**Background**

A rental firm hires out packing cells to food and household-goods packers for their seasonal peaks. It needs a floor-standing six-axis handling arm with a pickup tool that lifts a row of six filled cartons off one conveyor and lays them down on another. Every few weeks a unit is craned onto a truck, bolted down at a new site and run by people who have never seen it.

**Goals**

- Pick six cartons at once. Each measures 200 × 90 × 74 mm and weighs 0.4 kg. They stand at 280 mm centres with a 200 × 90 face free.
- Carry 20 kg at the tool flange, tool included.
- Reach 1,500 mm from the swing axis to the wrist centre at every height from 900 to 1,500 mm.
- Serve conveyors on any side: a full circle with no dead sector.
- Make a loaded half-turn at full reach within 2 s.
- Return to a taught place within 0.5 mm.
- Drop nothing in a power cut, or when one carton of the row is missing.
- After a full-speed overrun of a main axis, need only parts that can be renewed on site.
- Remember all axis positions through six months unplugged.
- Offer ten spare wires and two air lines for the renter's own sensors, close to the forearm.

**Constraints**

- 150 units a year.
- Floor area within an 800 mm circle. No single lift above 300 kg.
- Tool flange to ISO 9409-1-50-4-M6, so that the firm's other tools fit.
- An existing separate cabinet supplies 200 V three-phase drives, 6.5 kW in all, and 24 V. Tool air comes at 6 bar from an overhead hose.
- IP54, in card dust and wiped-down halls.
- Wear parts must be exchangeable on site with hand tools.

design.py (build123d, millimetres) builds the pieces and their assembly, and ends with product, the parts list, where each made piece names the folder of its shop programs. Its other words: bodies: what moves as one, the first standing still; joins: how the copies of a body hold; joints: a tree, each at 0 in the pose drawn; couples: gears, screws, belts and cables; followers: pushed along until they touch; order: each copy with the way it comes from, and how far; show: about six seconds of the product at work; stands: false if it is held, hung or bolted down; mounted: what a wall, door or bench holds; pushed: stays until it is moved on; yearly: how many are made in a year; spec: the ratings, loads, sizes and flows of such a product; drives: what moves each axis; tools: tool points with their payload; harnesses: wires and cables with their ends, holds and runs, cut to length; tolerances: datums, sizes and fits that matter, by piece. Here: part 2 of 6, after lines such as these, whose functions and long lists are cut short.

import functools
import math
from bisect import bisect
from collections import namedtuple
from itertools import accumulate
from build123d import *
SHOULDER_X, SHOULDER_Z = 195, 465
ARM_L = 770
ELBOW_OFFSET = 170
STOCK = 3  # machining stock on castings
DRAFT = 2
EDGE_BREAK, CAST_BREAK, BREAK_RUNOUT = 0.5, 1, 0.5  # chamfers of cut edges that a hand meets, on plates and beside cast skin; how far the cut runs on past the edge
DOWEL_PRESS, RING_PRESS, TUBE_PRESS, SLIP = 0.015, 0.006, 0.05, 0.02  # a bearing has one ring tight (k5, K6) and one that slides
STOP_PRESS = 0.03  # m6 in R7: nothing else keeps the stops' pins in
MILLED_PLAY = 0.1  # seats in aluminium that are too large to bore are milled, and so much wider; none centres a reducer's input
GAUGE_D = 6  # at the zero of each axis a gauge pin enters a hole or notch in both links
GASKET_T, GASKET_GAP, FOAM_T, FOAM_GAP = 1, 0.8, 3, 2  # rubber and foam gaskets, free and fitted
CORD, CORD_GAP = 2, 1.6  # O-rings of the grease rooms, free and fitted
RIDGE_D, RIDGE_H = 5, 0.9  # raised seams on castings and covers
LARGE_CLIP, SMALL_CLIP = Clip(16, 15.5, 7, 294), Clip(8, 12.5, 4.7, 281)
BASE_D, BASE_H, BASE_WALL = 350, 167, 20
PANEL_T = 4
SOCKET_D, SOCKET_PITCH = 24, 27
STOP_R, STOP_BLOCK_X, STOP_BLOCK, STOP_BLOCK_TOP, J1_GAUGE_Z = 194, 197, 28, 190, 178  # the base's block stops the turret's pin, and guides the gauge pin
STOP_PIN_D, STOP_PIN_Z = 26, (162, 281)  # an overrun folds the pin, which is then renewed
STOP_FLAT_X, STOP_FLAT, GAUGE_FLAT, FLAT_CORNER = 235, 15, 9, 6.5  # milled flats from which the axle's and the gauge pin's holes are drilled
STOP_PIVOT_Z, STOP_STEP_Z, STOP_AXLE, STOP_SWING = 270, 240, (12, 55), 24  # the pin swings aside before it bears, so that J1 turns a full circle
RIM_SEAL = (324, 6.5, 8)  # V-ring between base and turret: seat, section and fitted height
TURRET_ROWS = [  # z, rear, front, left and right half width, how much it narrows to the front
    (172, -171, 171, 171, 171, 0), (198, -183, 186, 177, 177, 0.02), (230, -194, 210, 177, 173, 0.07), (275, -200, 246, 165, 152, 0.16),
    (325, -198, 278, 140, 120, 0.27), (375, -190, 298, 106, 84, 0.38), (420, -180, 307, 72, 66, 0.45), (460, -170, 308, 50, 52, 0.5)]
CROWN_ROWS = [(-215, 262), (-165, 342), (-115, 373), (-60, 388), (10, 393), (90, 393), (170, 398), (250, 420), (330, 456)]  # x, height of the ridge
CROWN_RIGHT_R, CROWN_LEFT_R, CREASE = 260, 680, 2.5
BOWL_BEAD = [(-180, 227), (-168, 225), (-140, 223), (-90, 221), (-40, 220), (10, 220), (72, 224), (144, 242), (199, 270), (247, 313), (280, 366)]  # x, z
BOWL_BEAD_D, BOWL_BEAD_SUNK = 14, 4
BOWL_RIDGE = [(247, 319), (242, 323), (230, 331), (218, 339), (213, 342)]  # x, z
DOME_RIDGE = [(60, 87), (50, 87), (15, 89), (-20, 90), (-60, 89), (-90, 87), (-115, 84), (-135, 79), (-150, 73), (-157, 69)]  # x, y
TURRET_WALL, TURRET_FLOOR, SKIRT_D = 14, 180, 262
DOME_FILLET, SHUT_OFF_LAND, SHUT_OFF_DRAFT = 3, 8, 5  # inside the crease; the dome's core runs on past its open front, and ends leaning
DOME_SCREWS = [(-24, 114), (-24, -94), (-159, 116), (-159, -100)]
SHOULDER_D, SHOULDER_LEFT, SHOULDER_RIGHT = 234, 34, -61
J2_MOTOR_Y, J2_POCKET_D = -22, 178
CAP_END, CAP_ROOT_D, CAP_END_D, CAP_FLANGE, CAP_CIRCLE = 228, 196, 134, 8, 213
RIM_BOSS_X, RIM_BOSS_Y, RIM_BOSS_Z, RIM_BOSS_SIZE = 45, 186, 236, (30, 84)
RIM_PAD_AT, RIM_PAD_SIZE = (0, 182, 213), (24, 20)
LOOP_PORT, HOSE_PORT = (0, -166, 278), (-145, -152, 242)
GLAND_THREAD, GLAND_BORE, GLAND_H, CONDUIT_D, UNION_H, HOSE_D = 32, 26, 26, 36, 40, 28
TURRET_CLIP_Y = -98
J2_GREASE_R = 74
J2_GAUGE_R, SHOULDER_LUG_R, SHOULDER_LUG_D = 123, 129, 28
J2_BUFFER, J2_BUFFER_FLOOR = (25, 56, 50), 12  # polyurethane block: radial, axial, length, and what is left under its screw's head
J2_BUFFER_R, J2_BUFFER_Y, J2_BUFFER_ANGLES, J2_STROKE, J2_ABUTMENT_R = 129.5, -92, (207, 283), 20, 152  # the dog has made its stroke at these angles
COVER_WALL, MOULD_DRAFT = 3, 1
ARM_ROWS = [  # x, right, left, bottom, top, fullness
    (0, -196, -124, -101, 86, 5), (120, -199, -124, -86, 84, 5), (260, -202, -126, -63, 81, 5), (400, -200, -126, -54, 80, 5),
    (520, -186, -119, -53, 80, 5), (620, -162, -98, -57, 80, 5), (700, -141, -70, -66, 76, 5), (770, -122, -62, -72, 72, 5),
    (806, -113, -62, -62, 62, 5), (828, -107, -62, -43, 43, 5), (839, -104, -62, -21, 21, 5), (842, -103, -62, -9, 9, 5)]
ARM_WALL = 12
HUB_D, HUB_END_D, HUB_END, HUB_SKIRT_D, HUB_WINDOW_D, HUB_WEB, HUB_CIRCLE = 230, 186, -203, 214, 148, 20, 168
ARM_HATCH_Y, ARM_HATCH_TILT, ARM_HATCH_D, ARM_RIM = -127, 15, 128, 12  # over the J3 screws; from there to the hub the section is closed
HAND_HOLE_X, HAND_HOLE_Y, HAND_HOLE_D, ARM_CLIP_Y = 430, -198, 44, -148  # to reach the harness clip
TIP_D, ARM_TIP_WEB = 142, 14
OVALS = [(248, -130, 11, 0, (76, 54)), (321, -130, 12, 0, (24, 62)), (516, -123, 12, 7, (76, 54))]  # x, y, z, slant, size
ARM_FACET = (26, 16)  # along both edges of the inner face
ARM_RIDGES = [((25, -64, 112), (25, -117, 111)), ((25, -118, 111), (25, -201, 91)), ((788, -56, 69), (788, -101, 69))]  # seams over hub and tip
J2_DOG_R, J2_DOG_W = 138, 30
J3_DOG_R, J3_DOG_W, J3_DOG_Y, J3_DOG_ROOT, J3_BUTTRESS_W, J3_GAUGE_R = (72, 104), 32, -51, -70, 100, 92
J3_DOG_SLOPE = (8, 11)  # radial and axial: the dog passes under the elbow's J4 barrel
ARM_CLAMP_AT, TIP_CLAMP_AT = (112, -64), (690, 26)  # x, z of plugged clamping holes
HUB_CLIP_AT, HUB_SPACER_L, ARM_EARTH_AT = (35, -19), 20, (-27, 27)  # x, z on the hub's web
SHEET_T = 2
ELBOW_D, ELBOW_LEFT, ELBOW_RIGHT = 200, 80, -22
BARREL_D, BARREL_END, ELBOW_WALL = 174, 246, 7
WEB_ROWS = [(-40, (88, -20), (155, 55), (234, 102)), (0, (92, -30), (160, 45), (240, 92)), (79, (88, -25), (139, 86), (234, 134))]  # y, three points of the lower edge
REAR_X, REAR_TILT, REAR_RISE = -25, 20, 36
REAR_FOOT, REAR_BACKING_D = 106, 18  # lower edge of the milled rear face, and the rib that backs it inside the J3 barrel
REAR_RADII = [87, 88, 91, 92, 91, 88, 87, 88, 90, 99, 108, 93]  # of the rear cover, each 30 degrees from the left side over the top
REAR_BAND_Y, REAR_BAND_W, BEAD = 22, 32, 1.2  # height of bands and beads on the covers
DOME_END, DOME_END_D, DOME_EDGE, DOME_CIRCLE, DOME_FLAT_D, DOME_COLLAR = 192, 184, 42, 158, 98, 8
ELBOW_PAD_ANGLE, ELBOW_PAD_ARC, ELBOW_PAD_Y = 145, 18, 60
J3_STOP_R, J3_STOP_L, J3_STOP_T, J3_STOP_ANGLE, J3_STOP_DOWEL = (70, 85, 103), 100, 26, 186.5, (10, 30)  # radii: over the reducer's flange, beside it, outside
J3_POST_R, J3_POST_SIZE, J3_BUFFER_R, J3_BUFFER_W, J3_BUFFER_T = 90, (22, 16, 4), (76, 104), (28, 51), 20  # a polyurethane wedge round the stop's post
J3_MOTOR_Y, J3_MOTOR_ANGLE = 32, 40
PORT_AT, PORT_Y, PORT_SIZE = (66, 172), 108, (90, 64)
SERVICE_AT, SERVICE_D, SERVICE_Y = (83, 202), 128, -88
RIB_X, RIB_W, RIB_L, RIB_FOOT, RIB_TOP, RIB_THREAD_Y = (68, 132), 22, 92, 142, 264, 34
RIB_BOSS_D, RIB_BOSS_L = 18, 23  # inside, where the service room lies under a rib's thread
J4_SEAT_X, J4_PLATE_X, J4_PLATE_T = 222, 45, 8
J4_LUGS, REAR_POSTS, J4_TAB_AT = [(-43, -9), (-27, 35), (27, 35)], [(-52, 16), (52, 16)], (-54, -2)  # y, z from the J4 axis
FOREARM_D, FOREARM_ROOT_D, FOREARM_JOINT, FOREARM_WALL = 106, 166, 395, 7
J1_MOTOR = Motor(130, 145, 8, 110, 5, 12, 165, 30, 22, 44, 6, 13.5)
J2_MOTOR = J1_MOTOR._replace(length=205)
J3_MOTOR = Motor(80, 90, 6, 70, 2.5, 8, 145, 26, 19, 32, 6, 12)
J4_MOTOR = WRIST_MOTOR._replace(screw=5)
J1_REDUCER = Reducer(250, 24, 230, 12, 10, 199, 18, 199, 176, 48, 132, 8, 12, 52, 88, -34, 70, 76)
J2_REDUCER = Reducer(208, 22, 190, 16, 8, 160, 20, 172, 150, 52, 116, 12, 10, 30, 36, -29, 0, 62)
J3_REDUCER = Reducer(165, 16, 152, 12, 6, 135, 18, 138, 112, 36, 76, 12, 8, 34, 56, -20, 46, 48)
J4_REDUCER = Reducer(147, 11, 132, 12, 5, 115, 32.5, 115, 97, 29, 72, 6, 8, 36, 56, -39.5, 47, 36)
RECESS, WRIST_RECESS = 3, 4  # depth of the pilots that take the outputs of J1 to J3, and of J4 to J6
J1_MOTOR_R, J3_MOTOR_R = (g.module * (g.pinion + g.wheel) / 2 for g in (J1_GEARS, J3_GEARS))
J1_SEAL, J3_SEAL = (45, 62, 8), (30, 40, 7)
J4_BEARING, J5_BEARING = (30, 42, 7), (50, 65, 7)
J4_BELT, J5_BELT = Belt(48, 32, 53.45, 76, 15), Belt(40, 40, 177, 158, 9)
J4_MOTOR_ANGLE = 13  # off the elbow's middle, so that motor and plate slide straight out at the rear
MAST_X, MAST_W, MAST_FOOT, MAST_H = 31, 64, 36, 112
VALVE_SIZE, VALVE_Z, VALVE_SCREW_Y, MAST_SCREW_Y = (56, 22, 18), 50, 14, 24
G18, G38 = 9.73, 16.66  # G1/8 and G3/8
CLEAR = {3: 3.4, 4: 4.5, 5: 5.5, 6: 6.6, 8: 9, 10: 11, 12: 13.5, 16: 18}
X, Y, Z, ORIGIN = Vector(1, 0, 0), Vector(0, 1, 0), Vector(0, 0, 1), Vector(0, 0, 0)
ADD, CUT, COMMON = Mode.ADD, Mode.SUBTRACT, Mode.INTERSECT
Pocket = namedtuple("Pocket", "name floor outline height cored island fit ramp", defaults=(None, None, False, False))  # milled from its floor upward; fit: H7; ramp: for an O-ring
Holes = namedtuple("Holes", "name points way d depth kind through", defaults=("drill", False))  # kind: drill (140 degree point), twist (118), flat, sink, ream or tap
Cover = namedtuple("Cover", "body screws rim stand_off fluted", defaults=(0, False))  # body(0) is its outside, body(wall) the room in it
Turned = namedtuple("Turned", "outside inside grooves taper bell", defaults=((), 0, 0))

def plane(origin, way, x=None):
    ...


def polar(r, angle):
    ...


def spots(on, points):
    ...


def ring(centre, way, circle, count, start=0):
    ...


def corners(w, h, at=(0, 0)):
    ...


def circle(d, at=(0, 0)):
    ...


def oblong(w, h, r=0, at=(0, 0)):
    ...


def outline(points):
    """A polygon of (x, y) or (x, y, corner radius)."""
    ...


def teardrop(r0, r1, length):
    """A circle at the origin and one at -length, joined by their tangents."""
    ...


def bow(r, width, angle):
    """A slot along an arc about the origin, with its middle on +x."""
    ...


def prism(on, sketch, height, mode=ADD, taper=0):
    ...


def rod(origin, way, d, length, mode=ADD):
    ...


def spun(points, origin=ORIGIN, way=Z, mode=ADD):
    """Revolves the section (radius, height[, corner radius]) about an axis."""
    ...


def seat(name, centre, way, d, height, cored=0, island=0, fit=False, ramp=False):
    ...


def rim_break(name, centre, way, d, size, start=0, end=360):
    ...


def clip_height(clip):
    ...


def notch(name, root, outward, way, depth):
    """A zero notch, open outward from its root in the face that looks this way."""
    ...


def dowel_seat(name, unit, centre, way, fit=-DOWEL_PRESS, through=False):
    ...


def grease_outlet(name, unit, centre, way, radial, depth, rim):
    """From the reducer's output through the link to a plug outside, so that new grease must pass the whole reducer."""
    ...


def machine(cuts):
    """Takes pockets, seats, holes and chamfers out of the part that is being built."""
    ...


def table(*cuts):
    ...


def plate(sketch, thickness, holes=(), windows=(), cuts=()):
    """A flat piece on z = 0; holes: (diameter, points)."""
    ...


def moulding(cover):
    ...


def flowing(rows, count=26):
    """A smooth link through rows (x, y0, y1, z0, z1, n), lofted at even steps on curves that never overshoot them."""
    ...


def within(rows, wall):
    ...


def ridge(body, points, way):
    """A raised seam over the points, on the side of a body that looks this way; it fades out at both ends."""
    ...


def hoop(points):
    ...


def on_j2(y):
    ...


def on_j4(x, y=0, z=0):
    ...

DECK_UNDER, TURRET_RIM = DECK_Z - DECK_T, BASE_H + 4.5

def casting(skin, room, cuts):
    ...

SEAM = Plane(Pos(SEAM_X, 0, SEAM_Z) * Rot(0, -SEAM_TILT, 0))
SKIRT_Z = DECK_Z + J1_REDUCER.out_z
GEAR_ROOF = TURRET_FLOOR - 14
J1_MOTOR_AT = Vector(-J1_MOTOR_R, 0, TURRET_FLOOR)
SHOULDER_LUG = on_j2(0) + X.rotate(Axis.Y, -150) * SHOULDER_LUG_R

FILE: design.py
J2_STOPS = [(plane(on_j2(SHOULDER_RIGHT), -Y, X.rotate(Axis.Y, -angle)), way) for angle, way in zip(J2_BUFFER_ANGLES, (1, -1))]  # x along the dog, which runs this way along y
J2_ABUTMENT = J2_DOG_W / 2 + J2_BUFFER[2] - J2_STROKE
J2_BUFFER_SEATS = [Plane(on.location * Pos(J2_BUFFER_R, way * J2_ABUTMENT) * Rot(way * (90 - DRAFT), 0, 0) * Pos(0, way * (SHOULDER_RIGHT - J2_BUFFER_Y))) for on, way in J2_STOPS]
TURRET_CLIP_AT = Vector(LOOP_PORT[0] + LARGE_CLIP.screw, TURRET_CLIP_Y, LOOP_PORT[2] - clip_height(LARGE_CLIP))
STOP_PIVOT = Vector(STOP_R, 0, STOP_PIVOT_Z)
STOP_SLOT = STOP_PIN_D / math.cos(math.radians(STOP_SWING)) + 2 * (STOP_PIVOT_Z - STOP_STEP_Z) * math.tan(math.radians(STOP_SWING))
TURRET_CUTS = table(
    seat("skirt", (0, 0, SKIRT_Z), -Z, SKIRT_D + 10, STOCK, J1_REDUCER.pilot - 10),
    seat("J1 reducer pilot", (0, 0, SKIRT_Z + 20), -Z, J1_REDUCER.pilot, 20, J1_REDUCER.pilot - 10, fit=True, ramp=True),
    Holes("J1 reducer screws", ring((0, 0, SKIRT_Z), -Z, J1_REDUCER.circle, J1_REDUCER.count, 15), -Z, 10, 19, "tap"),
    seat("rim seal face", (0, 0, TURRET_RIM), -Z, RIM_SEAL[0] + 28, 4, island=RIM_SEAL[0] - 12),
    Pocket("stop pin mouth", plane((STOP_R, 0, STOP_STEP_Z), -Z), oblong(STOP_PIN_D + 1, STOP_SLOT + 44, STOP_PIN_D), STOP_STEP_Z - TURRET_FLOOR),
    Pocket("stop pin slot", plane((STOP_R, 0, STOP_PIN_Z[1] + 6), -Z), oblong(STOP_PIN_D + 1, STOP_SLOT, STOP_PIN_D), STOP_PIN_Z[1] + 6 - STOP_STEP_Z),
    Pocket("stop axle flat", plane((STOP_FLAT_X + STOP_FLAT, 0, STOP_PIVOT_Z + STOP_FLAT / 2), -Z), oblong(2 * STOP_FLAT, STOP_FLAT + 2 * FLAT_CORNER, FLAT_CORNER), STOP_FLAT + STOCK),
    Holes("stop axle", [Vector(STOP_FLAT_X, 0, STOP_PIVOT_Z)], X, STOP_AXLE[0] - STOP_PRESS, STOP_FLAT_X - STOP_R + 30, "ream", True),
    Pocket("J1 gauge flat", plane((TURRET_ROWS[0][1] - GAUGE_FLAT, 0, J1_GAUGE_Z + GAUGE_FLAT / 2), -Z), oblong(2 * GAUGE_FLAT, GAUGE_FLAT + 2 * FLAT_CORNER, FLAT_CORNER), GAUGE_FLAT + STOCK),
    Holes("J1 gauge", [Vector(TURRET_ROWS[0][1], 0, J1_GAUGE_Z)], -X, GAUGE_D, 7, "twist"),
    Holes("dome screws", spots(SEAM, DOME_SCREWS), SEAM.z_dir, 5, 12, "tap"),
    Pocket("J1 motor face", plane(J1_MOTOR_AT, Z), oblong(J1_MOTOR.side + 4, J1_MOTOR.side + 4, 14), 28, circle(50)),
    seat("J1 motor pilot", J1_MOTOR_AT - Z * (J1_MOTOR.pilot_h + CORD_GAP), Z, J1_MOTOR.pilot, J1_MOTOR.pilot_h + CORD_GAP, 50, fit=True),
    seat("J1 seal", (0, 0, TURRET_FLOOR - 10), Z, J1_SEAL[1], 10 + STOCK, 46, fit=True),
    Holes("J1 motor screws", ring(J1_MOTOR_AT, Z, J1_MOTOR.circle, 4, 45), Z, 8, 14, "tap", True),
    Holes("mast", [Vector(MAST_X + MAST_FOOT - 10, k * MAST_SCREW_Y, TURRET_FLOOR + STOCK) for k in (-1, 1)], Z, 6, 10, "tap"),
    Holes("J1 grease", [Vector(x, y, TURRET_FLOOR + STOCK) for x, y in ((20, 84), (-20, -84))], Z, G18, 14 + STOCK, "tap", True),
    Holes("lifting bosses", [Vector(x, RIM_BOSS_Y, RIM_BOSS_Z + 22) for x in (-RIM_BOSS_X, RIM_BOSS_X)], Y, 8.5, 50, through=True),
    Holes("far lifting bosses", [Vector(x, -RIM_BOSS_Y, RIM_BOSS_Z + 22) for x in (-RIM_BOSS_X, RIM_BOSS_X)], -Y, 8.5, 50, through=True),
    *[Holes(f"{name} lifting threads", [Vector(x, 0, RIM_BOSS_Z + 22) + way * RIM_BOSS_Y for x in (-RIM_BOSS_X, RIM_BOSS_X)], way, 10, 18, "tap", True) for name, way in (("near", Y), ("far", -Y))],
    Holes("shoulder lug", [SHOULDER_LUG + Y * 4], Y, 6.8, 28, through=True),
    seat("J2 reducer face", on_j2(SHOULDER_RIGHT), -Y, SHOULDER_D + 4, STOCK, J2_REDUCER.pilot - 10),
    seat("J2 pilot floor", on_j2(SHOULDER_RIGHT + 22), -Y, J2_REDUCER.pilot - 8, STOCK, 90),
    seat("J2 reducer pilot", on_j2(SHOULDER_RIGHT + 22), -Y, J2_REDUCER.pilot, 22, J2_REDUCER.pilot - 10, fit=True, ramp=True),
    seat("cap face", on_j2(SHOULDER_LEFT), Y, SHOULDER_D + 4, STOCK, J2_POCKET_D - 10),
    seat("J2 motor face", on_j2(J2_MOTOR_Y), Y, J2_POCKET_D - 6, STOCK, 90),
    seat("J2 motor pilot", on_j2(J2_MOTOR_Y - J2_MOTOR.pilot_h - CORD_GAP), Y, J2_MOTOR.pilot, J2_MOTOR.pilot_h + CORD_GAP, 90, fit=True),
    Holes("J2 motor screws", ring(on_j2(J2_MOTOR_Y), Y, J2_MOTOR.circle, 4, 45), Y, 8, 17, "tap", True),
    Holes("J2 grease", [on_j2(J2_MOTOR_Y) + way * J2_GREASE_R for way in (Z, -Z)], Y, G18, 17, "tap", True),
    Holes("cap screws", ring(on_j2(SHOULDER_LEFT), Y, CAP_CIRCLE, 4, 45), Y, 4, 10, "tap"),
    Holes("J2 reducer screws", ring(on_j2(SHOULDER_RIGHT), -Y, J2_REDUCER.circle, J2_REDUCER.count, 11.25), -Y, 8, 16, "tap"),
    Holes("J2 gauge", [on_j2(SHOULDER_RIGHT) + Z * J2_GAUGE_R], -Y, GAUGE_D, 4 - SHOULDER_RIGHT, "ream", True),
    *[Holes(f"J2 buffer {k}", [on.origin], on.z_dir, 6, 15, "tap") for k, on in enumerate(J2_BUFFER_SEATS, 1)],
    Pocket("clip face", plane(TURRET_CLIP_AT, Z), oblong(32, 24, 10.5), STOCK),
    Holes("clip", [TURRET_CLIP_AT], Z, 5, 14, "tap", True),
    seat("gland face", LOOP_PORT, -Y, 60, STOCK, 22),
    seat("hose port face", HOSE_PORT, -Y, 56, STOCK, 22),
    *[Holes(name, [Vector(port)], -Y, d, 14, "tap", True) for name, port, d in (("gland", LOOP_PORT, GLAND_THREAD), ("hose port", HOSE_PORT, 25))],
    rim_break("rim", Z * TURRET_RIM, -Z, 2 * TURRET_ROWS[0][2] + 4, CAST_BREAK),
    rim_break("cap face edge", on_j2(SHOULDER_LEFT), Y, SHOULDER_D - 4, EDGE_BREAK, -205, 45),
    *[rim_break(f"shoulder, {side} edge", on_j2(SHOULDER_RIGHT), -Y, SHOULDER_D - 2, CAST_BREAK, *arc) for side, arc in (("front", (-40, 82)), ("rear", (98, 190)))])


def flank(wall):
    hoops = []
    for z, rear, front, left, right, narrow in TURRET_ROWS:
        points = []
        for c, s in (polar(1, 22.5 * k) for k in range(16)):
            half = (left + right) / 2 + (left - right) / 2 * s
            points.append(((rear + front) / 2 + ((front - rear) / 2 - 1.15 * wall) * c, (half * (1 - narrow * c) - 1.15 * wall) * s, z))
        hoops.append(hoop(points))
    return Solid.make_loft(hoops)


def bowl_bead(side):
    """It runs along the flank, rises toward the shoulder, and fades out at both ends."""
    face, deeper = (flank(sunk).faces().sort_by(SortBy.AREA)[-1] for sunk in (BOWL_BEAD_SUNK, 2 * BOWL_BEAD_SUNK))
    faces = [deeper, *[face] * (len(BOWL_BEAD) - 2), deeper]
    path = Edge.make_spline([max((p for p, _ in on.find_intersection_points(Axis((x, 0, z), Y))), key=side.dot) for on, (x, z) in zip(faces, BOWL_BEAD)])
    return Solid.sweep(plane(path @ 0, path % 0) * circle(BOWL_BEAD_D), Wire([path]))


def bowl(wall=0):
    """The turret's body with its dome; with a wall, the room in it."""
    crowns = []
    for x, z in CROWN_ROWS:
        x, z = x + wall * 0.6 * (x < -100), z - wall
        right, left = ([Vector(x, y, z - step - r + math.sqrt(r ** 2 - y ** 2)) for y in ys]
                       for r, step, ys in ((CROWN_RIGHT_R, CREASE, (-180, -90, -2 * CREASE)), (CROWN_LEFT_R, 0, (-0.5, 120, 240))))
        crowns.append(Wire([Edge.make_three_point_arc(*right), Edge.make_line(right[-1], left[0]), Edge.make_three_point_arc(*left),
                            *Wire.make_polygon([left[-1], (x, left[-1].Y, 600), (x, right[0].Y, 600), right[0]], close=False).edges()]))
    with BuildPart() as body:
        add(flank(wall))
        add(Solid.make_loft(crowns), mode=CUT)
    return body.part


def beside_shoulder(wall):
    """Clears the room of the motor cap and of the lower arm's hub."""
    r = SHOULDER_D / 2 + 3 + wall
    for y, way in ((SHOULDER_LEFT + STOCK - wall, Y), (SHOULDER_RIGHT - STOCK + wall, -Y)):
        spun([(0, 0), (r, 0), (r + 8, 150), (0, 150)], on_j2(y), way, CUT)


def beside_buffers(wall):
    """Clears the room of the J2 buffers, and of the dog on its way to them."""
    length = 2 * J2_ABUTMENT + 2 * wall
    for on, _ in J2_STOPS:
        prism(on.offset(-wall), oblong(J2_BUFFER[0] + 22 + 2 * wall, length, 3 + wall, (J2_BUFFER_R - 7, 0)), 70 + wall, CUT, -DRAFT)


def dome_corner(gap, below, mode, draft=MOULD_DRAFT):
    """All that lies over the dome's seam and behind its leaning front."""
    lean, front = math.tan(math.radians(draft)), -gap / math.cos(math.radians(draft))
    prism(Plane(SEAM.origin + Y * 250, SEAM.x_dir, -Y), outline([(front + below * lean, -below), (front - 150 * lean, 150), (-400, 150), (-400, -below)]), 500, mode)


@functools.cache
def turret_skin():
    r = SHOULDER_D / 2
    with BuildPart() as skin:
        add(bowl())
        add([bowl_bead(Y), bowl_bead(-Y)])
        add(ridge(flank(0), spots(Plane.XZ, BOWL_RIDGE), Y))
        first, last = J2_BUFFER_ANGLES[0] + 15, J2_BUFFER_ANGLES[1] - 15
        sector = outline([(0, 0), polar(J2_ABUTMENT_R, first), (*polar(1.09 * J2_ABUTMENT_R, (first + last) / 2), J2_BUFFER_R), polar(J2_ABUTMENT_R, last)])
        prism(plane(on_j2(SHOULDER_RIGHT + 2), -Y), sector, SHOULDER_RIGHT + 2 - J2_BUFFER_Y + J2_BUFFER[1] / 2, taper=DRAFT)  # abutment of both buffers
        beside_shoulder(0)
        beside_buffers(0)
        spun([(0, SHOULDER_RIGHT - STOCK), (r - 1, SHOULDER_RIGHT - STOCK), (r + 1, 0), (r - 2, SHOULDER_LEFT + STOCK), (0, SHOULDER_LEFT + STOCK)], on_j2(0), Y)
        spun([(0, SHOULDER_RIGHT - 1), (3 + RIDGE_H, SHOULDER_RIGHT - 1), (5 + RIDGE_H, 0), (2 + RIDGE_H, SHOULDER_LEFT + 1), (0, SHOULDER_LEFT + 1)], on_j2(0) + X * (r - 4), Y)  # the cap's seam runs on
        spun([(0, SKIRT_Z - STOCK), (SKIRT_D / 2, SKIRT_Z - STOCK), (SKIRT_D / 2, BASE_H + 1.5, 6), (TURRET_ROWS[0][2] + 2, TURRET_RIM - 1.5), (TURRET_ROWS[0][2] + 2, BASE_H + 7), (150, TURRET_FLOOR), (0, TURRET_FLOOR)])
        for side in (Y, -Y):
            for x in (-RIM_BOSS_X, RIM_BOSS_X):
                prism(plane(Vector(x, 0, RIM_BOSS_Z) + side * (RIM_BOSS_Y - 46), side), oblong(RIM_BOSS_SIZE[0] + 10, RIM_BOSS_SIZE[1] + 10, 30), 46, taper=10)
        prism(plane(RIM_PAD_AT, Y).offset(-12), oblong(*RIM_PAD_SIZE, 4), 12, taper=DRAFT)
        for port, boss in ((LOOP_PORT, 27), (HOSE_PORT, 24)):
            spun([(0, -80), (boss + 4, -80), (boss, STOCK), (0, STOCK)], port, -Y)
        for side, mark, lug in ((-Y, -SHOULDER_RIGHT, 24), (Y, 4, 4)):
            prism(plane(on_j2(0) + Z * r, side), oblong(24, 28, 6), mark, taper=1.2)  # zero mark of J2
            prism(plane(SHOULDER_LUG, side), circle(SHOULDER_LUG_D), lug, taper=DRAFT)
        dome_corner(0, 0, CUT)
    return skin.part


@functools.cache
def turret_room():
    with BuildPart() as room:
        add(bowl(TURRET_WALL))
        prism(Plane.XY.offset(TURRET_FLOOR + STOCK), oblong(600, 600), -50, CUT)
        beside_shoulder(TURRET_WALL + STOCK)
        rod(on_j2(J2_MOTOR_Y + STOCK), -Y, SHOULDER_D - 16, 60, CUT)
        rod(on_j2(J2_MOTOR_Y), Y, J2_POCKET_D + 2 * TURRET_WALL + 16, 80, CUT)
        prism(plane((STOP_R + 12.5, 0, TURRET_FLOOR), Z), oblong(80, STOP_SLOT + 20, 16), STOP_PIN_Z[1] + 14 - TURRET_FLOOR, CUT)  # round the stop pin
        prism(plane((STOP_R + 12.5, 0, TURRET_FLOOR), Z), oblong(70, STOP_SLOT + 60, 16), STOP_STEP_Z + 8 - TURRET_FLOOR, CUT)
        beside_buffers(TURRET_WALL - 2)
        prism(plane(TURRET_CLIP_AT + Z * STOCK, Z), oblong(22, 82, 11, (0, -30)), -14 - STOCK, CUT)  # ledge for the harness clip
        for x, y in DOME_SCREWS:
            prism(SEAM.offset(10), oblong(22, 82, 11, (x, y + math.copysign(30, y))), -32, CUT)
        rod(on_j2(J2_MOTOR_Y + STOCK), Y, J2_POCKET_D, 62)
        prism(plane((SHOULDER_X - 20, 1, 335), Z), oblong(84, 34, 12), 100)  # cable window
        rod(on_j2(0), -Y, J2_MOTOR.pilot - 14, 50)
        rod(on_j2(SHOULDER_RIGHT + 22 - STOCK), -Y, J2_REDUCER.pilot - 2 * STOCK, 28)
        spun([(0, SKIRT_Z - 10), (J1_REDUCER.pilot / 2 - STOCK, SKIRT_Z - 10), (J1_REDUCER.pilot / 2 - STOCK, SKIRT_Z + 28), (SKIRT_D / 2 - 15, SKIRT_Z + 32, 6),
              (SKIRT_D / 2 - 15, GEAR_ROOF, 6), (25, GEAR_ROOF), (25, TURRET_FLOOR + 10), (0, TURRET_FLOOR + 10)])
        rod(J1_MOTOR_AT + Z * 10, -Z, 56, 56)  # room for the pinion
        for port, d, length in ((LOOP_PORT, 38, 32), (HOSE_PORT, 32, 80)):
            rod(Vector(port) + Y * 14, Y, d, length)
    return room.part


def make_turret():
    return casting(turret_skin(), turret_room(), TURRET_CUTS)


STOP_PIN_L = STOP_PIN_Z[1] - STOP_PIN_Z[0]
STOP_PIN_CUTS = table(Holes("pivot", [Vector(STOP_PIN_D / 2, 0, STOP_PIVOT_Z - STOP_PIN_Z[0])], X, STOP_AXLE[0] + 0.2, STOP_PIN_D, through=True))


def make_stop_pin():
    return plate(circle(STOP_PIN_D), STOP_PIN_L, cuts=STOP_PIN_CUTS.values())


J2_BUFFER_CUTS = table(
    Holes("well", [Vector(J2_BUFFER[2], 0, J2_BUFFER[0] / 2)], X, 11, J2_BUFFER[2] - J2_BUFFER_FLOOR, "flat"),
    Holes("screw", [Vector(J2_BUFFER_FLOOR, 0, J2_BUFFER[0] / 2)], X, CLEAR[6], J2_BUFFER_FLOOR, through=True))


def make_j2_buffer():
    thickness, width, length = J2_BUFFER
    return plate(oblong(length, width, at=(length / 2, 0)), thickness, cuts=J2_BUFFER_CUTS.values())  # 95 Shore A


def turret_dome_body(wall):
    with BuildPart() as body:
        add(bowl(wall))
        if wall:
            dome_corner(-SHUT_OFF_LAND, wall, COMMON, SHUT_OFF_DRAFT)
            side = body.faces().filter_by(GeomType.BSPLINE).sort_by(SortBy.AREA)[-1]
            fillet(side.edges() - body.faces().filter_by(GeomType.PLANE).edges(), DOME_FILLET)
        else:
            dome_corner(FOAM_GAP, 0, COMMON)
            add(ridge(body.part, DOME_RIDGE, Z))
    return body.part


def shoulder_cap_body(wall):
    def half(t):
        length, r = CAP_END - SHOULDER_LEFT - t, SHOULDER_D / 2 - 2 - t
        return [(r, -wall), (r - 0.3, CAP_FLANGE - t, 3.5 - t), (CAP_ROOT_D / 2 - t, CAP_FLANGE - t, 4 + t), (CAP_END_D / 2 - t, length, 14 - t)]

    with BuildPart() as body:
        spun([(0, -wall), *half(wall), (0, half(wall)[-1][1])], on_j2(SHOULDER_LEFT), Y)
        if not wall:  # a seam runs over the cap
            prism(plane(on_j2(SHOULDER_LEFT) - Z, Z), outline(half(-0.7) + [(-r, *rest) for r, *rest in half(-0.7)[::-1]]), 2)
    return body.part


TURRET_DOME = Cover(turret_dome_body, TURRET_CUTS["dome screws"], SEAM)
SHOULDER_CAP = Cover(shoulder_cap_body, TURRET_CUTS["cap screws"], plane(on_j2(SHOULDER_LEFT), Y))


def make_turret_dome():
    return moulding(TURRET_DOME)


def make_shoulder_cap():
    return moulding(SHOULDER_CAP)


# ======================================================================== Lower arm
HUB_Y = SHOULDER_RIGHT - J2_REDUCER.out_z
TIP_Y = ELBOW_RIGHT - J3_REDUCER.out_z
ARM_HATCH = Plane(Pos(ARM_L, ARM_HATCH_Y, 0) * Rot(0, 0, ARM_HATCH_TILT) * Rot(90, 0, 0))
ARM_HATCH_SCREWS = [polar((ARM_HATCH_D - ARM_RIM) / 2, 60 * k) for k in range(6)]
HAND_HOLE, ARM_CLIP_AT = Vector(HAND_HOLE_X, HAND_HOLE_Y, 0), Vector(HAND_HOLE_X, ARM_CLIP_Y, -7)
J3_TUBE_SEAT = ARM_TIP_WEB - 2
J3_TUBE_L = J3_MOTOR_Y - TIP_Y + J3_TUBE_SEAT - 2
J3_TUBE = Turned([(48 + TUBE_PRESS, J3_TUBE_SEAT - CORD_GAP), (J3_SEAL[0], J3_TUBE_L)], [(25, J3_TUBE_L)], taper=1.25, bell=8)
J2_OUTLET_R, J3_OUTLET_R = HUB_D / 2, 74
ARM_CUTS = table(
    Holes("inner clamping hole", [Vector(ARM_CLAMP_AT[0], ARM_ROWS[1][2] - 3, ARM_CLAMP_AT[1])], Y, G18, 22, "tap", True),
    Holes("outer clamping hole", [Vector(ARM_CLAMP_AT[0], ARM_ROWS[1][1] + 3, ARM_CLAMP_AT[1])], -Y, G18, 22, "tap", True),
    Holes("jacking holes", ring((0, HUB_Y + RECESS, 0), Y, 86, 4), Y, 10, HUB_WEB + RECESS, "tap", True),
    *[Holes(f"{side} tip clamping holes", [Vector(TIP_CLAMP_AT[0], y, k * TIP_CLAMP_AT[1]) for k in (-1, 1)], way, G18, 22, "tap", True) for side, y, way in (("inner", -71, Y), ("outer", -145, -Y))],
    seat("skirt", (0, SHOULDER_RIGHT - 2, 0), Y, HUB_D + 8, STOCK, HUB_SKIRT_D - 4),
    seat("dog face", (J2_GAUGE_R, SHOULDER_RIGHT - 2, 0), Y, J2_DOG_W + 16, STOCK),
    seat("hub face", (0, HUB_Y + RECESS, 0), Y, 182, STOCK, 56),
    seat("J2 output pilot", (0, HUB_Y, 0), Y, J2_REDUCER.out_d + MILLED_PLAY, RECESS, 56, fit=True),
    Holes("J2 screws", ring((0, HUB_Y, 0), Y, J2_REDUCER.out_circle, J2_REDUCER.out_count, 15), Y, CLEAR[10], HUB_WEB + STOCK, through=True),
    dowel_seat("J2 dowel", J2_REDUCER, Y * HUB_Y, Y),
    *grease_outlet("J2 outlet", J2_REDUCER, Y * HUB_Y, Y, -Z, HUB_WEB / 2, J2_OUTLET_R),
    Holes("J2 gauge", [Vector(J2_GAUGE_R, SHOULDER_RIGHT - 2, 0)], Y, GAUGE_D, 10, "ream"),
    seat("tip face", (ARM_L, TIP_Y + RECESS, 0), Y, 2 * J3_DOG_R[0], J3_DOG_Y - TIP_Y - RECESS, 34),
    seat("J3 output pilot", (ARM_L, TIP_Y, 0), Y, J3_REDUCER.out_d + MILLED_PLAY, RECESS, 34, fit=True),
    seat("cable tube seat", (ARM_L, TIP_Y - J3_TUBE_SEAT, 0), Y, 48, J3_TUBE_SEAT, 34, fit=True),
    Holes("J3 screws", ring((ARM_L, TIP_Y + RECESS, 0), Y, J3_REDUCER.out_circle, J3_REDUCER.out_count, 15), Y, CLEAR[8], ARM_TIP_WEB + RECESS, through=True),

    dowel_seat("J3 dowel", J3_REDUCER, Vector(ARM_L, TIP_Y, 0), Y),
    *grease_outlet("J3 outlet", J3_REDUCER, Vector(ARM_L, TIP_Y, 0), Y, -Z, 9, J3_OUTLET_R),
    Holes("J3 gauge", [Vector(ARM_L + J3_GAUGE_R, J3_DOG_Y, 0)], Y, GAUGE_D, 48, "ream", True),
    *[Pocket(f"oval {k + 1}", Plane(Pos(*at) * Rot(0, 0, slant) * Rot(-90, 0, 0)), oblong(*size, min(size)), 7) for k, (*at, slant, size) in enumerate(OVALS)],
    seat("hub cover face", (0, HUB_END, 0), -Y, HUB_END_D + 10, STOCK, HUB_WINDOW_D - 4),
    seat("J2 screw face", (0, HUB_Y - HUB_WEB, 0), -Y, 138, STOCK, 56),
    Holes("hub cover screws", ring((0, HUB_END, 0), -Y, HUB_CIRCLE, 6), -Y, 5, 11, "tap"),
    seat("J3 screw face", (ARM_L, TIP_Y - ARM_TIP_WEB, 0), -Y, 93, 10, 34),
    seat("hatch face", ARM_HATCH.origin, ARM_HATCH.z_dir, ARM_HATCH_D + 4, STOCK + 1, ARM_HATCH_D - 2 * ARM_RIM - 4),
    Holes("hatch screws", spots(ARM_HATCH, ARM_HATCH_SCREWS), ARM_HATCH.z_dir, 4, 8.5, "tap"),
    seat("hand hole face", HAND_HOLE, -Y, HAND_HOLE_D + 28, STOCK, HAND_HOLE_D - 10),
    seat("hand hole", HAND_HOLE + Y * (ARM_WALL + 5), -Y, HAND_HOLE_D, ARM_WALL + 5, HAND_HOLE_D - 10),
    seat("clip face", ARM_CLIP_AT, -Y, 26, STOCK),
    Holes("clip", [ARM_CLIP_AT], -Y, 5, 10, "tap"),
    *[Holes(name, [Vector(x, HUB_Y - HUB_WEB, z)], -Y, 5, 11, "tap") for name, (x, z) in (("spacer", HUB_CLIP_AT), ("earth", ARM_EARTH_AT))],
    rim_break("skirt edge", (0, SHOULDER_RIGHT - 2, 0), Y, HUB_D, CAST_BREAK, 9, 351),
    rim_break("tip edge", (ARM_L, TIP_Y + RECESS, 0), Y, TIP_D, CAST_BREAK, 28, 332),
    rim_break("hub edge", Y * HUB_END, -Y, HUB_END_D + 1, EDGE_BREAK),
    rim_break("hatch edge", ARM_HATCH.origin, ARM_HATCH.z_dir, ARM_HATCH_D, EDGE_BREAK),
    rim_break("hand hole edge", HAND_HOLE, -Y, HAND_HOLE_D + 22, EDGE_BREAK))


@functools.cache
def arm_skin():
    with BuildPart() as skin:
        add(flowing(ARM_ROWS))
        for k in (-1, 1):
            w, h = ARM_FACET
            edges = [Vector(x, left, top if k > 0 else bottom) for x, _, left, bottom, top, _ in ARM_ROWS[:8]]
            add(Solid.make_loft([Wire.make_polygon([p + (-1, -2 * w, k * h), p + (-1, w, -2 * k * h), p + (-1, w, k * h)]) for p in edges[:-1] + [edges[-1] + Z * k * h]]), mode=CUT)
        spun([(0, SHOULDER_RIGHT + 1), (HUB_D / 2, SHOULDER_RIGHT + 1), (HUB_D / 2 - 1, HUB_Y - 4, 60), (HUB_END_D / 2, HUB_END - STOCK), (0, HUB_END - STOCK)], way=Y)
        rod((ARM_L, TIP_Y + RECESS + STOCK, 0), -Y, TIP_D, 30)
        for a, b in ARM_RIDGES:
            rod(Vector(a) + Z * (RIDGE_H - RIDGE_D / 2), Vector(b) - a, RIDGE_D, math.dist(a, b))
        prism(ARM_HATCH.offset(STOCK), circle(ARM_HATCH_D), -28)
        rod(HAND_HOLE - Y * STOCK, Y, HAND_HOLE_D + 22, 12)
        near, far = (ARM_L + r for r in J3_DOG_R)
        prism(plane((near, TIP_Y + RECESS, 0), -Y), outline([(-12, -36), (2, 1 - J3_DOG_W / 2), (2, J3_DOG_W / 2 - 1), (-12, 36)]), 20)  # blends the J3 dog into the tip
        for way in (1, -1):  # the dogs that meet the buffers of J2 and J3
            prism(Plane.XY, outline([(108, SHOULDER_RIGHT + 0.5), (J2_DOG_R, SHOULDER_RIGHT + 0.5), (J2_DOG_R, HUB_Y - 18), (108, HUB_Y - 18)]), way * J2_DOG_W / 2, taper=DRAFT)
            prism(Plane.XY, outline([(near - 12, TIP_Y), (near - STOCK, J3_DOG_Y), (far - J3_DOG_SLOPE[0], J3_DOG_Y), (far, J3_DOG_Y - J3_DOG_SLOPE[1]), (far, J3_DOG_ROOT - 10), (near - 12, J3_DOG_ROOT - 10)]),
                  way * J3_DOG_W / 2, taper=DRAFT)
            rows = ((0, far + 2, 0, 38), (J3_DOG_W + 8, far + 1, 0.7, 37), (J3_BUTTRESS_W, near - 14, 2, 24))  # buttress of the J3 dog: width, end, draft, depth
            add(Solid.make_loft([(Pos(0, J3_DOG_ROOT, way * w / 2) * outline([(near - 24, -lean), (end, -lean, 3), (end, lean - 20, 3), (near - 24, -depth)])).outer_wire()
                                 for w, end, lean, depth in rows], ruled=True))
        for k in (2, 3):
            spun([(0, 0), (9, 0), (11, -20), (0, -20)], ARM_CUTS[f"J{k} outlet plug"].points[0], -Z)
    return skin.part


@functools.cache
def arm_room():
    with BuildPart() as room:
        add(flowing(within(ARM_ROWS[:-3], ARM_WALL), 20))
        rod((0, HUB_Y - HUB_WEB - STOCK, 0), Y, HUB_D - 10, 30, CUT)
        rod((0, HUB_END + 18, 0), -Y, HUB_END_D + 4, 30, CUT)
        rod((ARM_L, TIP_Y - ARM_TIP_WEB - STOCK, 0), Y, 126, 30, CUT)
        for p in ARM_CUTS["inner tip clamping holes"].points:
            rod(p, -Y, 20, 16, CUT)
        prism(ARM_HATCH.offset(-18), circle(ARM_HATCH_D + 22), 33, CUT)
        rod(ARM_CLIP_AT - Y * STOCK, Y, 20, 24, CUT)
        rod(HAND_HOLE - Y * 10, Y, HAND_HOLE_D - 2 * STOCK, 30)
        spun([(0, SHOULDER_RIGHT + 8), (HUB_SKIRT_D / 2, SHOULDER_RIGHT + 8), (HUB_SKIRT_D / 2, HUB_Y + 16), (92, HUB_Y + RECESS + STOCK), (30, HUB_Y + RECESS + STOCK),
              (30, HUB_Y - HUB_WEB - STOCK), (92, HUB_Y - HUB_WEB - STOCK, 8), (84, HUB_END + 22), (HUB_WINDOW_D / 2, HUB_END + 16), (HUB_WINDOW_D / 2, HUB_END - 10), (0, HUB_END - 10)], way=Y)
        prism(ARM_HATCH.offset(10), circle(ARM_HATCH_D - 2 * ARM_RIM), -36)
        rod((ARM_L, TIP_Y - ARM_TIP_WEB - STOCK, 0), -Y, 97, 56)
        rod((ARM_L, TIP_Y + 14, 0), -Y, 42, 40)
    return room.part


def make_lower_arm():
    return casting(arm_skin(), arm_room(), ARM_CUTS)


def make_pressure_ring(unit, size):
    outside, bore, thickness = size
    return plate(circle(outside), thickness, [(bore, [ORIGIN]), (CLEAR[unit.out_screw], ring(ORIGIN, Z, unit.out_circle, unit.out_count, 180 / unit.out_count))])


def make_hub_cover():
    return plate(circle(HUB_END_D), PANEL_T, [(CLEAR[5], ring(ORIGIN, Z, HUB_CIRCLE, 6)), (GLAND_THREAD + 0.3, [ORIGIN])])


def make_hub_gasket():
    return plate(circle(HUB_END_D), GASKET_T, [(CLEAR[5], ring(ORIGIN, Z, HUB_CIRCLE, 6)), (HUB_WINDOW_D + 4, [ORIGIN])])


def make_arm_cover():
    return plate(circle(ARM_HATCH_D), SHEET_T, [(CLEAR[4], ARM_HATCH_SCREWS)])


def make_arm_gasket():
    return plate(circle(ARM_HATCH_D), GASKET_T, [(CLEAR[4], ARM_HATCH_SCREWS), (ARM_HATCH_D - 2 * ARM_RIM, [ORIGIN])])


# ======================================================================== Elbow
REAR = plane(on_j4(REAR_X), Vector(-1, 0, math.tan(math.radians(REAR_TILT))).normalized())
J3_RADIAL = X.rotate(Axis.Y, -J3_MOTOR_ANGLE)
J3_MOTOR_FACE = plane(J3_RADIAL * J3_MOTOR_R + Y * J3_MOTOR_Y, Y, J3_RADIAL)
J3_ROOF = J3_MOTOR_Y - 14
PORT = plane((PORT_AT[0], PORT_Y, PORT_AT[1]), Y)
PORT_SOCKET, PORT_AIR, PORT_SCREWS = (18, 0), [(-20, 12), (-20, -12)], corners(PORT_SIZE[0] - 14, PORT_SIZE[1] - 14)
SERVICE = plane((SERVICE_AT[0], SERVICE_Y, SERVICE_AT[1]), -Y)
ELBOW_TAB_AT = Vector(-46, 50, 22)
J4_MOTOR_AT, J4_MOTOR_SIDE = polar(J4_BELT.centres, J4_MOTOR_ANGLE - 90), Y.rotate(Axis.X, J4_MOTOR_ANGLE)  # it stands square to its belt, which passes between its screws
J3_STOP = plane(Y * ELBOW_RIGHT, -Y, X.rotate(Axis.Y, -J3_STOP_ANGLE))
J3_STOP_DOWELS, J3_STOP_SCREWS = ([polar(sum(J3_STOP_R[1:]) / 2, k * angle) for k in (-1, 1)] for angle in (14, 26))
ELBOW_CUTS = table(
    seat("J3 reducer face", Y * ELBOW_RIGHT, -Y, J3_REDUCER.d + 5, 14, J3_REDUCER.pilot - 10),
    seat("J3 reducer pilot", Y * (ELBOW_RIGHT + 19), -Y, J3_REDUCER.pilot + MILLED_PLAY, 19, J3_REDUCER.pilot - 10, fit=True, ramp=True),
    seat("J3 seal face", Y * J3_ROOF, -Y, 60, STOCK),
    seat("J3 seal", Y * (J3_ROOF + J3_SEAL[2]), -Y, J3_SEAL[1], J3_SEAL[2], fit=True),
    Holes("J3 reducer screws", ring(Y * ELBOW_RIGHT, -Y, J3_REDUCER.circle, J3_REDUCER.count, 15), -Y, 6, 16, "tap"),
    Pocket("stop face", J3_STOP, bow(sum(J3_STOP_R[1:]) / 2 - 1, 26, 66), STOCK),
    Holes("stop dowels", spots(J3_STOP, J3_STOP_DOWELS), -Y, J3_STOP_DOWEL[0] - STOP_PRESS, 17, "ream"),
    Holes("stop screws", spots(J3_STOP, J3_STOP_SCREWS), -Y, 8, 19.5, "tap"),
    Holes("J3 gauge", [Vector(J3_GAUGE_R, WEB_ROWS[0][0], 0)], -Y, GAUGE_D, 8, "ream"),
    seat("service face", SERVICE.origin, -Y, SERVICE_D + 6, STOCK, SERVICE_D - 40),
    Holes("service screws", ring(SERVICE.origin, -Y, SERVICE_D - 14, 4, 45), -Y, 4, 8, "tap"),
    Pocket("dome face", plane(Y * ELBOW_LEFT, Y, -J3_RADIAL), teardrop(ELBOW_D / 2 + 3, 56, 62), STOCK, circle(130)),
    Holes("dome screws", spots(plane(Y * ELBOW_LEFT, Y, J3_RADIAL), [polar(DOME_CIRCLE / 2, a) for a in (65, 180, 295)]), Y, 4, 11, "tap", True),
    Pocket("J3 motor face", J3_MOTOR_FACE, oblong(J3_MOTOR.side + 4, J3_MOTOR.side + 4, 10.5), STOCK),
    seat("J3 motor pilot", J3_MOTOR_FACE.origin - Y * (J3_MOTOR.pilot_h + CORD_GAP), Y, J3_MOTOR.pilot, J3_MOTOR.pilot_h + CORD_GAP, fit=True),
    seat("J3 pinion room", J3_MOTOR_FACE.origin - Y * 35, Y, 44, 32),
    seat("J3 cable way", Y * (J3_ROOF + 4), Y, 32, J3_MOTOR_Y - J3_ROOF),
    Holes("J3 motor screws", spots(J3_MOTOR_FACE, [polar(J3_MOTOR.circle / 2, 45 + 90 * k) for k in range(4)]), Y, 6, 14, "tap", True),
    seat("tab face", ELBOW_TAB_AT, Y, 26, STOCK),
    Holes("tab", [ELBOW_TAB_AT], Y, 5, 10, "tap"),
    Holes("J3 grease", [Vector(x, J3_MOTOR_Y + STOCK, z) for x, z in ((-48, -18), (22, -46))], Y, G18, 14 + STOCK, "tap", True),
    Pocket("port face", PORT, oblong(PORT_SIZE[0] + 16, PORT_SIZE[1] + 16, 12), STOCK),
    Holes("port screws", spots(PORT, PORT_SCREWS), Y, 4, 9, "tap"),
    Holes("rib threads", [Vector(x, k * RIB_THREAD_Y, RIB_TOP + 3) for x in RIB_X for k in (-1, 1)], Z, 6, 14, "tap"),
    seat("barrel end", on_j4(BARREL_END), X, BARREL_D + 16, STOCK, 150),
    notch("J4 zero", on_j4(BARREL_END, 0, 2 - FOREARM_ROOT_D / 2), -Z, X, 8),
    seat("J4 reducer face", on_j4(J4_SEAT_X), X, J4_REDUCER.d + 5, STOCK, J4_REDUCER.pilot - 10),
    seat("J4 reducer pilot", on_j4(J4_SEAT_X - 19), X, J4_REDUCER.pilot + MILLED_PLAY, 19, J4_REDUCER.pilot - 10, fit=True),
    Holes("J4 reducer screws", ring(on_j4(J4_SEAT_X), X, J4_REDUCER.circle, J4_REDUCER.count, 15), X, 5, 18, "tap", True),
    Holes("clamping holes", ring(on_j4(J4_SEAT_X), X, J4_REDUCER.circle, J4_REDUCER.count)[8:11], X, 8, 18, through=True),  # the reducer's flange covers them
    *[seat(f"plate lug {k + 1}", on_j4(J4_PLATE_X, *p), -X, 26, STOCK) for k, p in enumerate(J4_LUGS)],
    Holes("plate screws", [on_j4(J4_PLATE_X, *p) for p in J4_LUGS], -X, 6, 20, "tap", True),
    Pocket("rear face", REAR, outline([(*p, 12) for p in ((-96, -100), (96, -100), (96, 76), (64, REAR_FOOT), (-24, REAR_FOOT), (-96, 66))]), 12, circle(140)),
    rim_break("barrel edge", on_j4(BARREL_END), X, BARREL_D, EDGE_BREAK),
    rim_break("service edge", SERVICE.origin, -Y, SERVICE_D, EDGE_BREAK),
    rim_break("dome face edge", Y * ELBOW_LEFT, Y, ELBOW_D - 2, EDGE_BREAK, 30 - J3_MOTOR_ANGLE, 330 - J3_MOTOR_ANGLE))


def web(wall=0):
    """The flat-sided web between the two barrels; with a wall, the room in it."""
    wires = []
    for y, *edge in WEB_ROWS:
        a, b, c, top, rear, low = [Vector(x, y - math.copysign(wall, y) * bool(y), z) for x, z in (
            *[(x - wall, z + wall) for x, z in edge], (edge[2][0] - wall, ELBOW_OFFSET), (-60, ELBOW_OFFSET), (-70 + 2 * wall, 50))]
        wires.append(Wire([Edge.make_three_point_arc(a, b, c), *Wire.make_polygon([c, top, rear, low, a], close=False).edges()]))
    return Solid.make_loft(wires, ruled=True)


@functools.cache
def elbow_skin():
    r, clear = ELBOW_D / 2, J3_REDUCER.d / 2 + 4
    with BuildPart() as skin:
        add(web())
        spun([(0, -80), (BARREL_D / 2, -80), (BARREL_D / 2, BARREL_END + STOCK), (0, BARREL_END + STOCK)], on_j4(0), X)
        prism(REAR.offset(STOCK), oblong(400, 400), 100, CUT)
        spun([(0, ELBOW_RIGHT - STOCK), (r, ELBOW_RIGHT - STOCK, 5), (r + 1, 0), (r - 1, ELBOW_LEFT + STOCK), (0, ELBOW_LEFT + STOCK)], way=Y)
        for way, height in ((-1, STOCK - ELBOW_RIGHT), (1, 10)):  # pad of the J3 stop
            prism(plane(ORIGIN, Y * way, J3_STOP.x_dir), bow(J3_STOP_R[2] - 9, 22, 60), height, taper=DRAFT if way < 0 else 25)
        for way, height in ((Y, ELBOW_PAD_Y), (-Y, 4)):
            prism(plane(ORIGIN, way, X.rotate(Axis.Y, -ELBOW_PAD_ANGLE)), bow(r - 1, 10, ELBOW_PAD_ARC), height, taper=1.2)
        spun([(0, 60), (56, 60), (53, ELBOW_LEFT + STOCK), (0, ELBOW_LEFT + STOCK)], J3_RADIAL * 62, Y)
        spun([(0, 0), (clear, 0), (clear + 3, 60), (0, 60)], Y * (ELBOW_RIGHT - STOCK), -Y, CUT)
        prism(plane(Y * (ELBOW_RIGHT - STOCK), -Y), oblong(40, 40, 4, (-66, 48)), 30, CUT, -4)
        prism(PORT.offset(-46), oblong(PORT_SIZE[0] + 22, PORT_SIZE[1] + 22, 20), 46 + STOCK, taper=11)
        spun([(0, 0), (SERVICE_D / 2 + 2, 0), (SERVICE_D / 2, STOCK - SERVICE_Y), (0, STOCK - SERVICE_Y)], (SERVICE_AT[0], 0, SERVICE_AT[1]), -Y)
        for x in RIB_X:
            for side in (Y, -Y):
                add(Solid.make_loft([(plane(Vector(x, 0, RIB_TOP - 50 + h / 2) + side * y, side) * oblong(w, h, 5)).outer_wire()
                                     for y, w, h in ((0, RIB_W + 2, 50), (RIB_L / 2, RIB_W, 48), (RIB_FOOT / 2, RIB_W - 4, 12))], ruled=True))
        spun([(0, 0), (7, 0), (9, 30), (0, 30)], ELBOW_CUTS["J3 gauge"].points[0] + X * 2, Y)
    return skin.part


@functools.cache
def elbow_room():
    r, pilot = BARREL_D / 2 - ELBOW_WALL, J4_REDUCER.pilot / 2 - STOCK
    with BuildPart() as room:
        add(web(ELBOW_WALL))
        prism(plane(on_j4(J4_SEAT_X - 18), X), oblong(400, 400), 60, CUT)
        prism(REAR.offset(-ELBOW_WALL), oblong(400, 400), 100, CUT)
        spun([(0, -70), (r, -70), (r, J4_SEAT_X - 18), (pilot, J4_SEAT_X - 18), (pilot, J4_SEAT_X + STOCK), (r - 1, J4_SEAT_X + STOCK), (r - 1, BARREL_END + 10), (0, BARREL_END + 10)], on_j4(0), X)
        prism(REAR.offset(10), oblong(400, 400), 100, CUT)
        rod(Y * (J3_MOTOR_Y + STOCK), -Y, J3_REDUCER.d + 2, 100, CUT)
        rod(Y * (ELBOW_RIGHT + ELBOW_WALL), -Y, J3_REDUCER.d + 20, 60, CUT)
        prism(J3_MOTOR_FACE.offset(STOCK), oblong(20, 78, 8, (28, 0)), -12, CUT)
        rod(Y * (J3_MOTOR_Y + STOCK), Y, ELBOW_D - 2 * ELBOW_WALL - 2, ELBOW_LEFT - J3_MOTOR_Y - STOCK - 11)
        rod(REAR.from_local_coords((J3_MOTOR_Y + STOCK, REAR_FOOT)), Y, REAR_BACKING_D, ELBOW_LEFT - J3_MOTOR_Y - STOCK, CUT)
        rod(Y * 50, Y, 146, 40)
        prism(J3_MOTOR_FACE.offset(STOCK), oblong(J3_MOTOR.side + 8, J3_MOTOR.side + 8, 16), 55)
        rod(ELBOW_TAB_AT + Y * STOCK, -Y, 18, 30, CUT)
        rod(Y * J3_ROOF, -Y, J3_REDUCER.pilot - 2 * STOCK, 50)
        spun([(0, 2), (72, 2, 6), (72, J3_ROOF, 6), (0, J3_ROOF)], (-10, 0, -20), Y)
        for p in spots(J3_STOP, J3_STOP_DOWELS + J3_STOP_SCREWS):
            rod(p, Y, 20, 30, CUT)
        prism(PORT.offset(10), oblong(PORT_SIZE[0] - 16, PORT_SIZE[1] - 16, 14), -60)
        spun([(0, -10), (SERVICE_D / 2 - 16, -10), (SERVICE_D / 2 - 16, 13), (SERVICE_D / 2 - 6, 14, 4), (SERVICE_D / 2 - 6, 80, 4), (0, 80)], SERVICE.origin, Y)
        rod(ELBOW_CUTS["rib threads"].points[0], -Z, RIB_BOSS_D, RIB_BOSS_L, CUT)
        prism(plane(on_j4(J4_PLATE_X, *J4_MOTOR_AT), X, J4_MOTOR_SIDE), oblong(J4_MOTOR.side + 4, J4_MOTOR.side + 4, 8), -104)  # way out for the J4 motor
        rod(ELBOW_CUTS["J3 gauge"].points[0], Y, 16, 18, CUT)
        for y, z in J4_LUGS:
            radial, length = Vector(0, y, z).normalized(), 96 if z > 0 else 60
            prism(plane(on_j4(J4_PLATE_X + 2, y, z), X, radial), oblong(length, 18, 9, (length / 2 - 9, 0)), 18, CUT)
            rod(on_j4(J4_PLATE_X - STOCK, y, z), X, 17, 8, CUT)
    return room.part


def make_elbow_housing():
    return casting(elbow_skin(), elbow_room(), ELBOW_CUTS)


def elbow_dome_body(wall):
    length, root, r = DOME_END - ELBOW_LEFT, ELBOW_D / 2 - 1 - wall, DOME_END_D / 2 - wall
    top, waist = length - wall, length - DOME_EDGE - 4
    with BuildPart() as body:
        spun([(0, -wall), (root, -wall), (root - 0.3, DOME_COLLAR), (root - 0.3 - BEAD, DOME_COLLAR + BEAD), (r + 2 * BEAD, waist - BEAD), (r + BEAD, waist), (r, top - BEAD, DOME_EDGE - wall),
              (DOME_FLAT_D / 2, top - BEAD), (DOME_FLAT_D / 2 - BEAD, top), (0, top)], Y * ELBOW_LEFT, Y)
        spun([(0, -wall), (53 - wall, -wall), (42 - wall, length - 10 - wall, 30 - wall), (0, length - 10 - wall)], J3_RADIAL * 60 + Y * ELBOW_LEFT, Y)  # bulge over the motor
    return body.part


@functools.cache
def rear_cover_body(wall):
    hoops = []
    for size, rise in ((1, 0), (0.945, 0.25), (0.835, 0.53), (0.66, 0.77), (0.42, 0.92), (0.12, 1)):
        level = REAR.offset(rise * REAR_RISE - wall * max(rise, 0.2))
        hoops.append(hoop(spots(level, [polar((r - 1.3 * wall) * size, -30 * k) for k, r in enumerate(REAR_RADII)])))
    with BuildPart() as body:
        if not wall:  # a raised band runs over it
            add(Pos(REAR.z_dir * BEAD) * Solid.make_loft(hoops))
            prism(plane(on_j4(20, REAR_BAND_Y), -X), oblong(REAR_BAND_W + 6, 300), 110, COMMON, DRAFT)
        add(Solid.make_loft(hoops))
    return body.part


ELBOW_DOME = Cover(elbow_dome_body, ELBOW_CUTS["dome screws"], plane(Y * ELBOW_LEFT, Y))
REAR_COVER = Cover(rear_cover_body, Holes("screws", [on_j4(J4_PLATE_X - J4_PLATE_T, *p) for p in REAR_POSTS], -X, 5, J4_PLATE_T), REAR, J4_PLATE_X - REAR_X)


def make_elbow_dome():
    return moulding(ELBOW_DOME)


def make_rear_cover():
    return moulding(REAR_COVER)


J3_STOP_H = J3_STOP_T + J3_BUFFER_T
J3_STOP_TOP = Plane.XY.offset(J3_STOP_T)
J3_STOP_CUTS = table(  # it stands on the housing, and reaches over the reducer's flange without touching it
    Pocket("inner arc", plane(Z * (J3_REDUCER.flange + 0.5), -Z), bow(J3_STOP_R[1] - 11, 22, 76), J3_REDUCER.flange + 0.5),
    Pocket("outer arc", plane(Z * (J3_STOP_T + 1), -Z), bow(J3_STOP_R[2] + 11, 22, 62), J3_STOP_T + 1),
    Holes("room for screw heads", [Vector(*polar(J3_REDUCER.circle / 2, angle - J3_STOP_ANGLE)) for angle in (165, 195)], -Z, 12, J3_REDUCER.flange + 7, "flat"),
    Holes("dowels", spots(Plane.XY, J3_STOP_DOWELS), -Z, J3_STOP_DOWEL[0] + SLIP, 14, "ream"),
    *[Pocket(f"{side} shoulder", J3_STOP_TOP, oblong(56, 52, 10.5, (J3_POST_R - 3, k * (J3_POST_SIZE[1] / 2 + 26))), J3_BUFFER_T) for side, k in (("left", 1), ("right", -1))],
    Pocket("post", J3_STOP_TOP, oblong(56, 52, 10.5, (J3_POST_R, 0)), J3_BUFFER_T, island=oblong(*J3_POST_SIZE, (J3_POST_R, 0))),
    Holes("screw heads", spots(J3_STOP_TOP, J3_STOP_SCREWS), Z, 14, 8.5, "flat"),
    Holes("screws", spots(J3_STOP_TOP.offset(-8.5), J3_STOP_SCREWS), Z, CLEAR[8], J3_STOP_T - 8.5, through=True))
J3_STOP_BAR = (J3_STOP_R[0], J3_STOP_R[2] + 1)


def make_j3_stop():
    inner, outer = J3_STOP_BAR
    with BuildPart() as stop:
        prism(Plane.XY, oblong(outer - inner, J3_STOP_L, at=((inner + outer) / 2, 0)), J3_STOP_H)
        machine(J3_STOP_CUTS.values())
    return stop.part


J3_BUFFER_OUTLINE = outline([(x, k * w / 2, r) for k in (1, -1) for x, w, r in list(zip(J3_BUFFER_R, J3_BUFFER_W, (2, 4)))[::k]])
J3_BUFFER_WINDOW = oblong(*[size - 0.4 for size in J3_POST_SIZE], (J3_POST_R, 0))


def make_j3_buffer():
    return plate(J3_BUFFER_OUTLINE, J3_BUFFER_T, windows=[J3_BUFFER_WINDOW])  # 95 Shore A


PORT_PLATE_CUTS = table(
    Holes("socket", spots(Plane.XY.offset(PANEL_T), corners(SOCKET_PITCH, SOCKET_PITCH, PORT_SOCKET)), Z, 3, PANEL_T, "tap", True),
    Holes("air", spots(Plane.XY.offset(PANEL_T), PORT_AIR), Z, G18, PANEL_T, "tap", True))


def make_port_plate():
    return plate(oblong(*PORT_SIZE, 9), PANEL_T, [(CLEAR[4], PORT_SCREWS), (SOCKET_D, [PORT_SOCKET])], cuts=PORT_PLATE_CUTS.values())


def make_port_gasket():
    return plate(oblong(*PORT_SIZE, 9), GASKET_T, [(CLEAR[4], PORT_SCREWS)], [oblong(PORT_SIZE[0] - 16, PORT_SIZE[1] - 16, 14)])


def make_service_gasket():
    return plate(circle(SERVICE_D), GASKET_T, [(CLEAR[4], ring(ORIGIN, Z, SERVICE_D - 14, 4, 45)), (SERVICE_D - 28, [ORIGIN])])


def make_service_cover():
    return plate(circle(SERVICE_D + 2 * SHEET_T), SHEET_T, [(CLEAR[4], ring(ORIGIN, Z, SERVICE_D - 14, 4, 45))])


J4_PLATE_TOP = Plane.XY.offset(J4_PLATE_T)
J4_MOTOR_SEAT = Plane(Pos(*J4_MOTOR_AT) * Rot(0, 0, J4_MOTOR_ANGLE))
J4_PLATE_OUTLINE = outline([*[(p.X, p.Y, 2) for p in spots(J4_MOTOR_SEAT, [(-31, -27), (31, -27)])], (38, -16, 6), (62, 6, 6), (60, 26, 8), (35, 49, 8), (-35, 49, 8), (-63, 24, 8), (-60, -16, 8), (-24, -35, 6)])
J4_MOTOR_SCREWS = Holes("motor screws", spots(J4_MOTOR_SEAT, [polar(J4_MOTOR.circle / 2, 45 + 90 * k) for k in range(4)]), -Z, CLEAR[5], J4_PLATE_T, through=True)
J4_PLATE_CUTS = table(
    seat("bearing seat", -Z * 0.5, Z, J4_BEARING[1] + SLIP, J4_PLATE_T + 0.5, 36, fit=True),  # the outer ring floats in it
    Holes("cover and spacer", spots(J4_PLATE_TOP, [*REAR_POSTS, J4_TAB_AT]), Z, 5, J4_PLATE_T, "tap", True),
    Holes("screws", spots(J4_PLATE_TOP, J4_LUGS), Z, CLEAR[6], J4_PLATE_T, through=True))
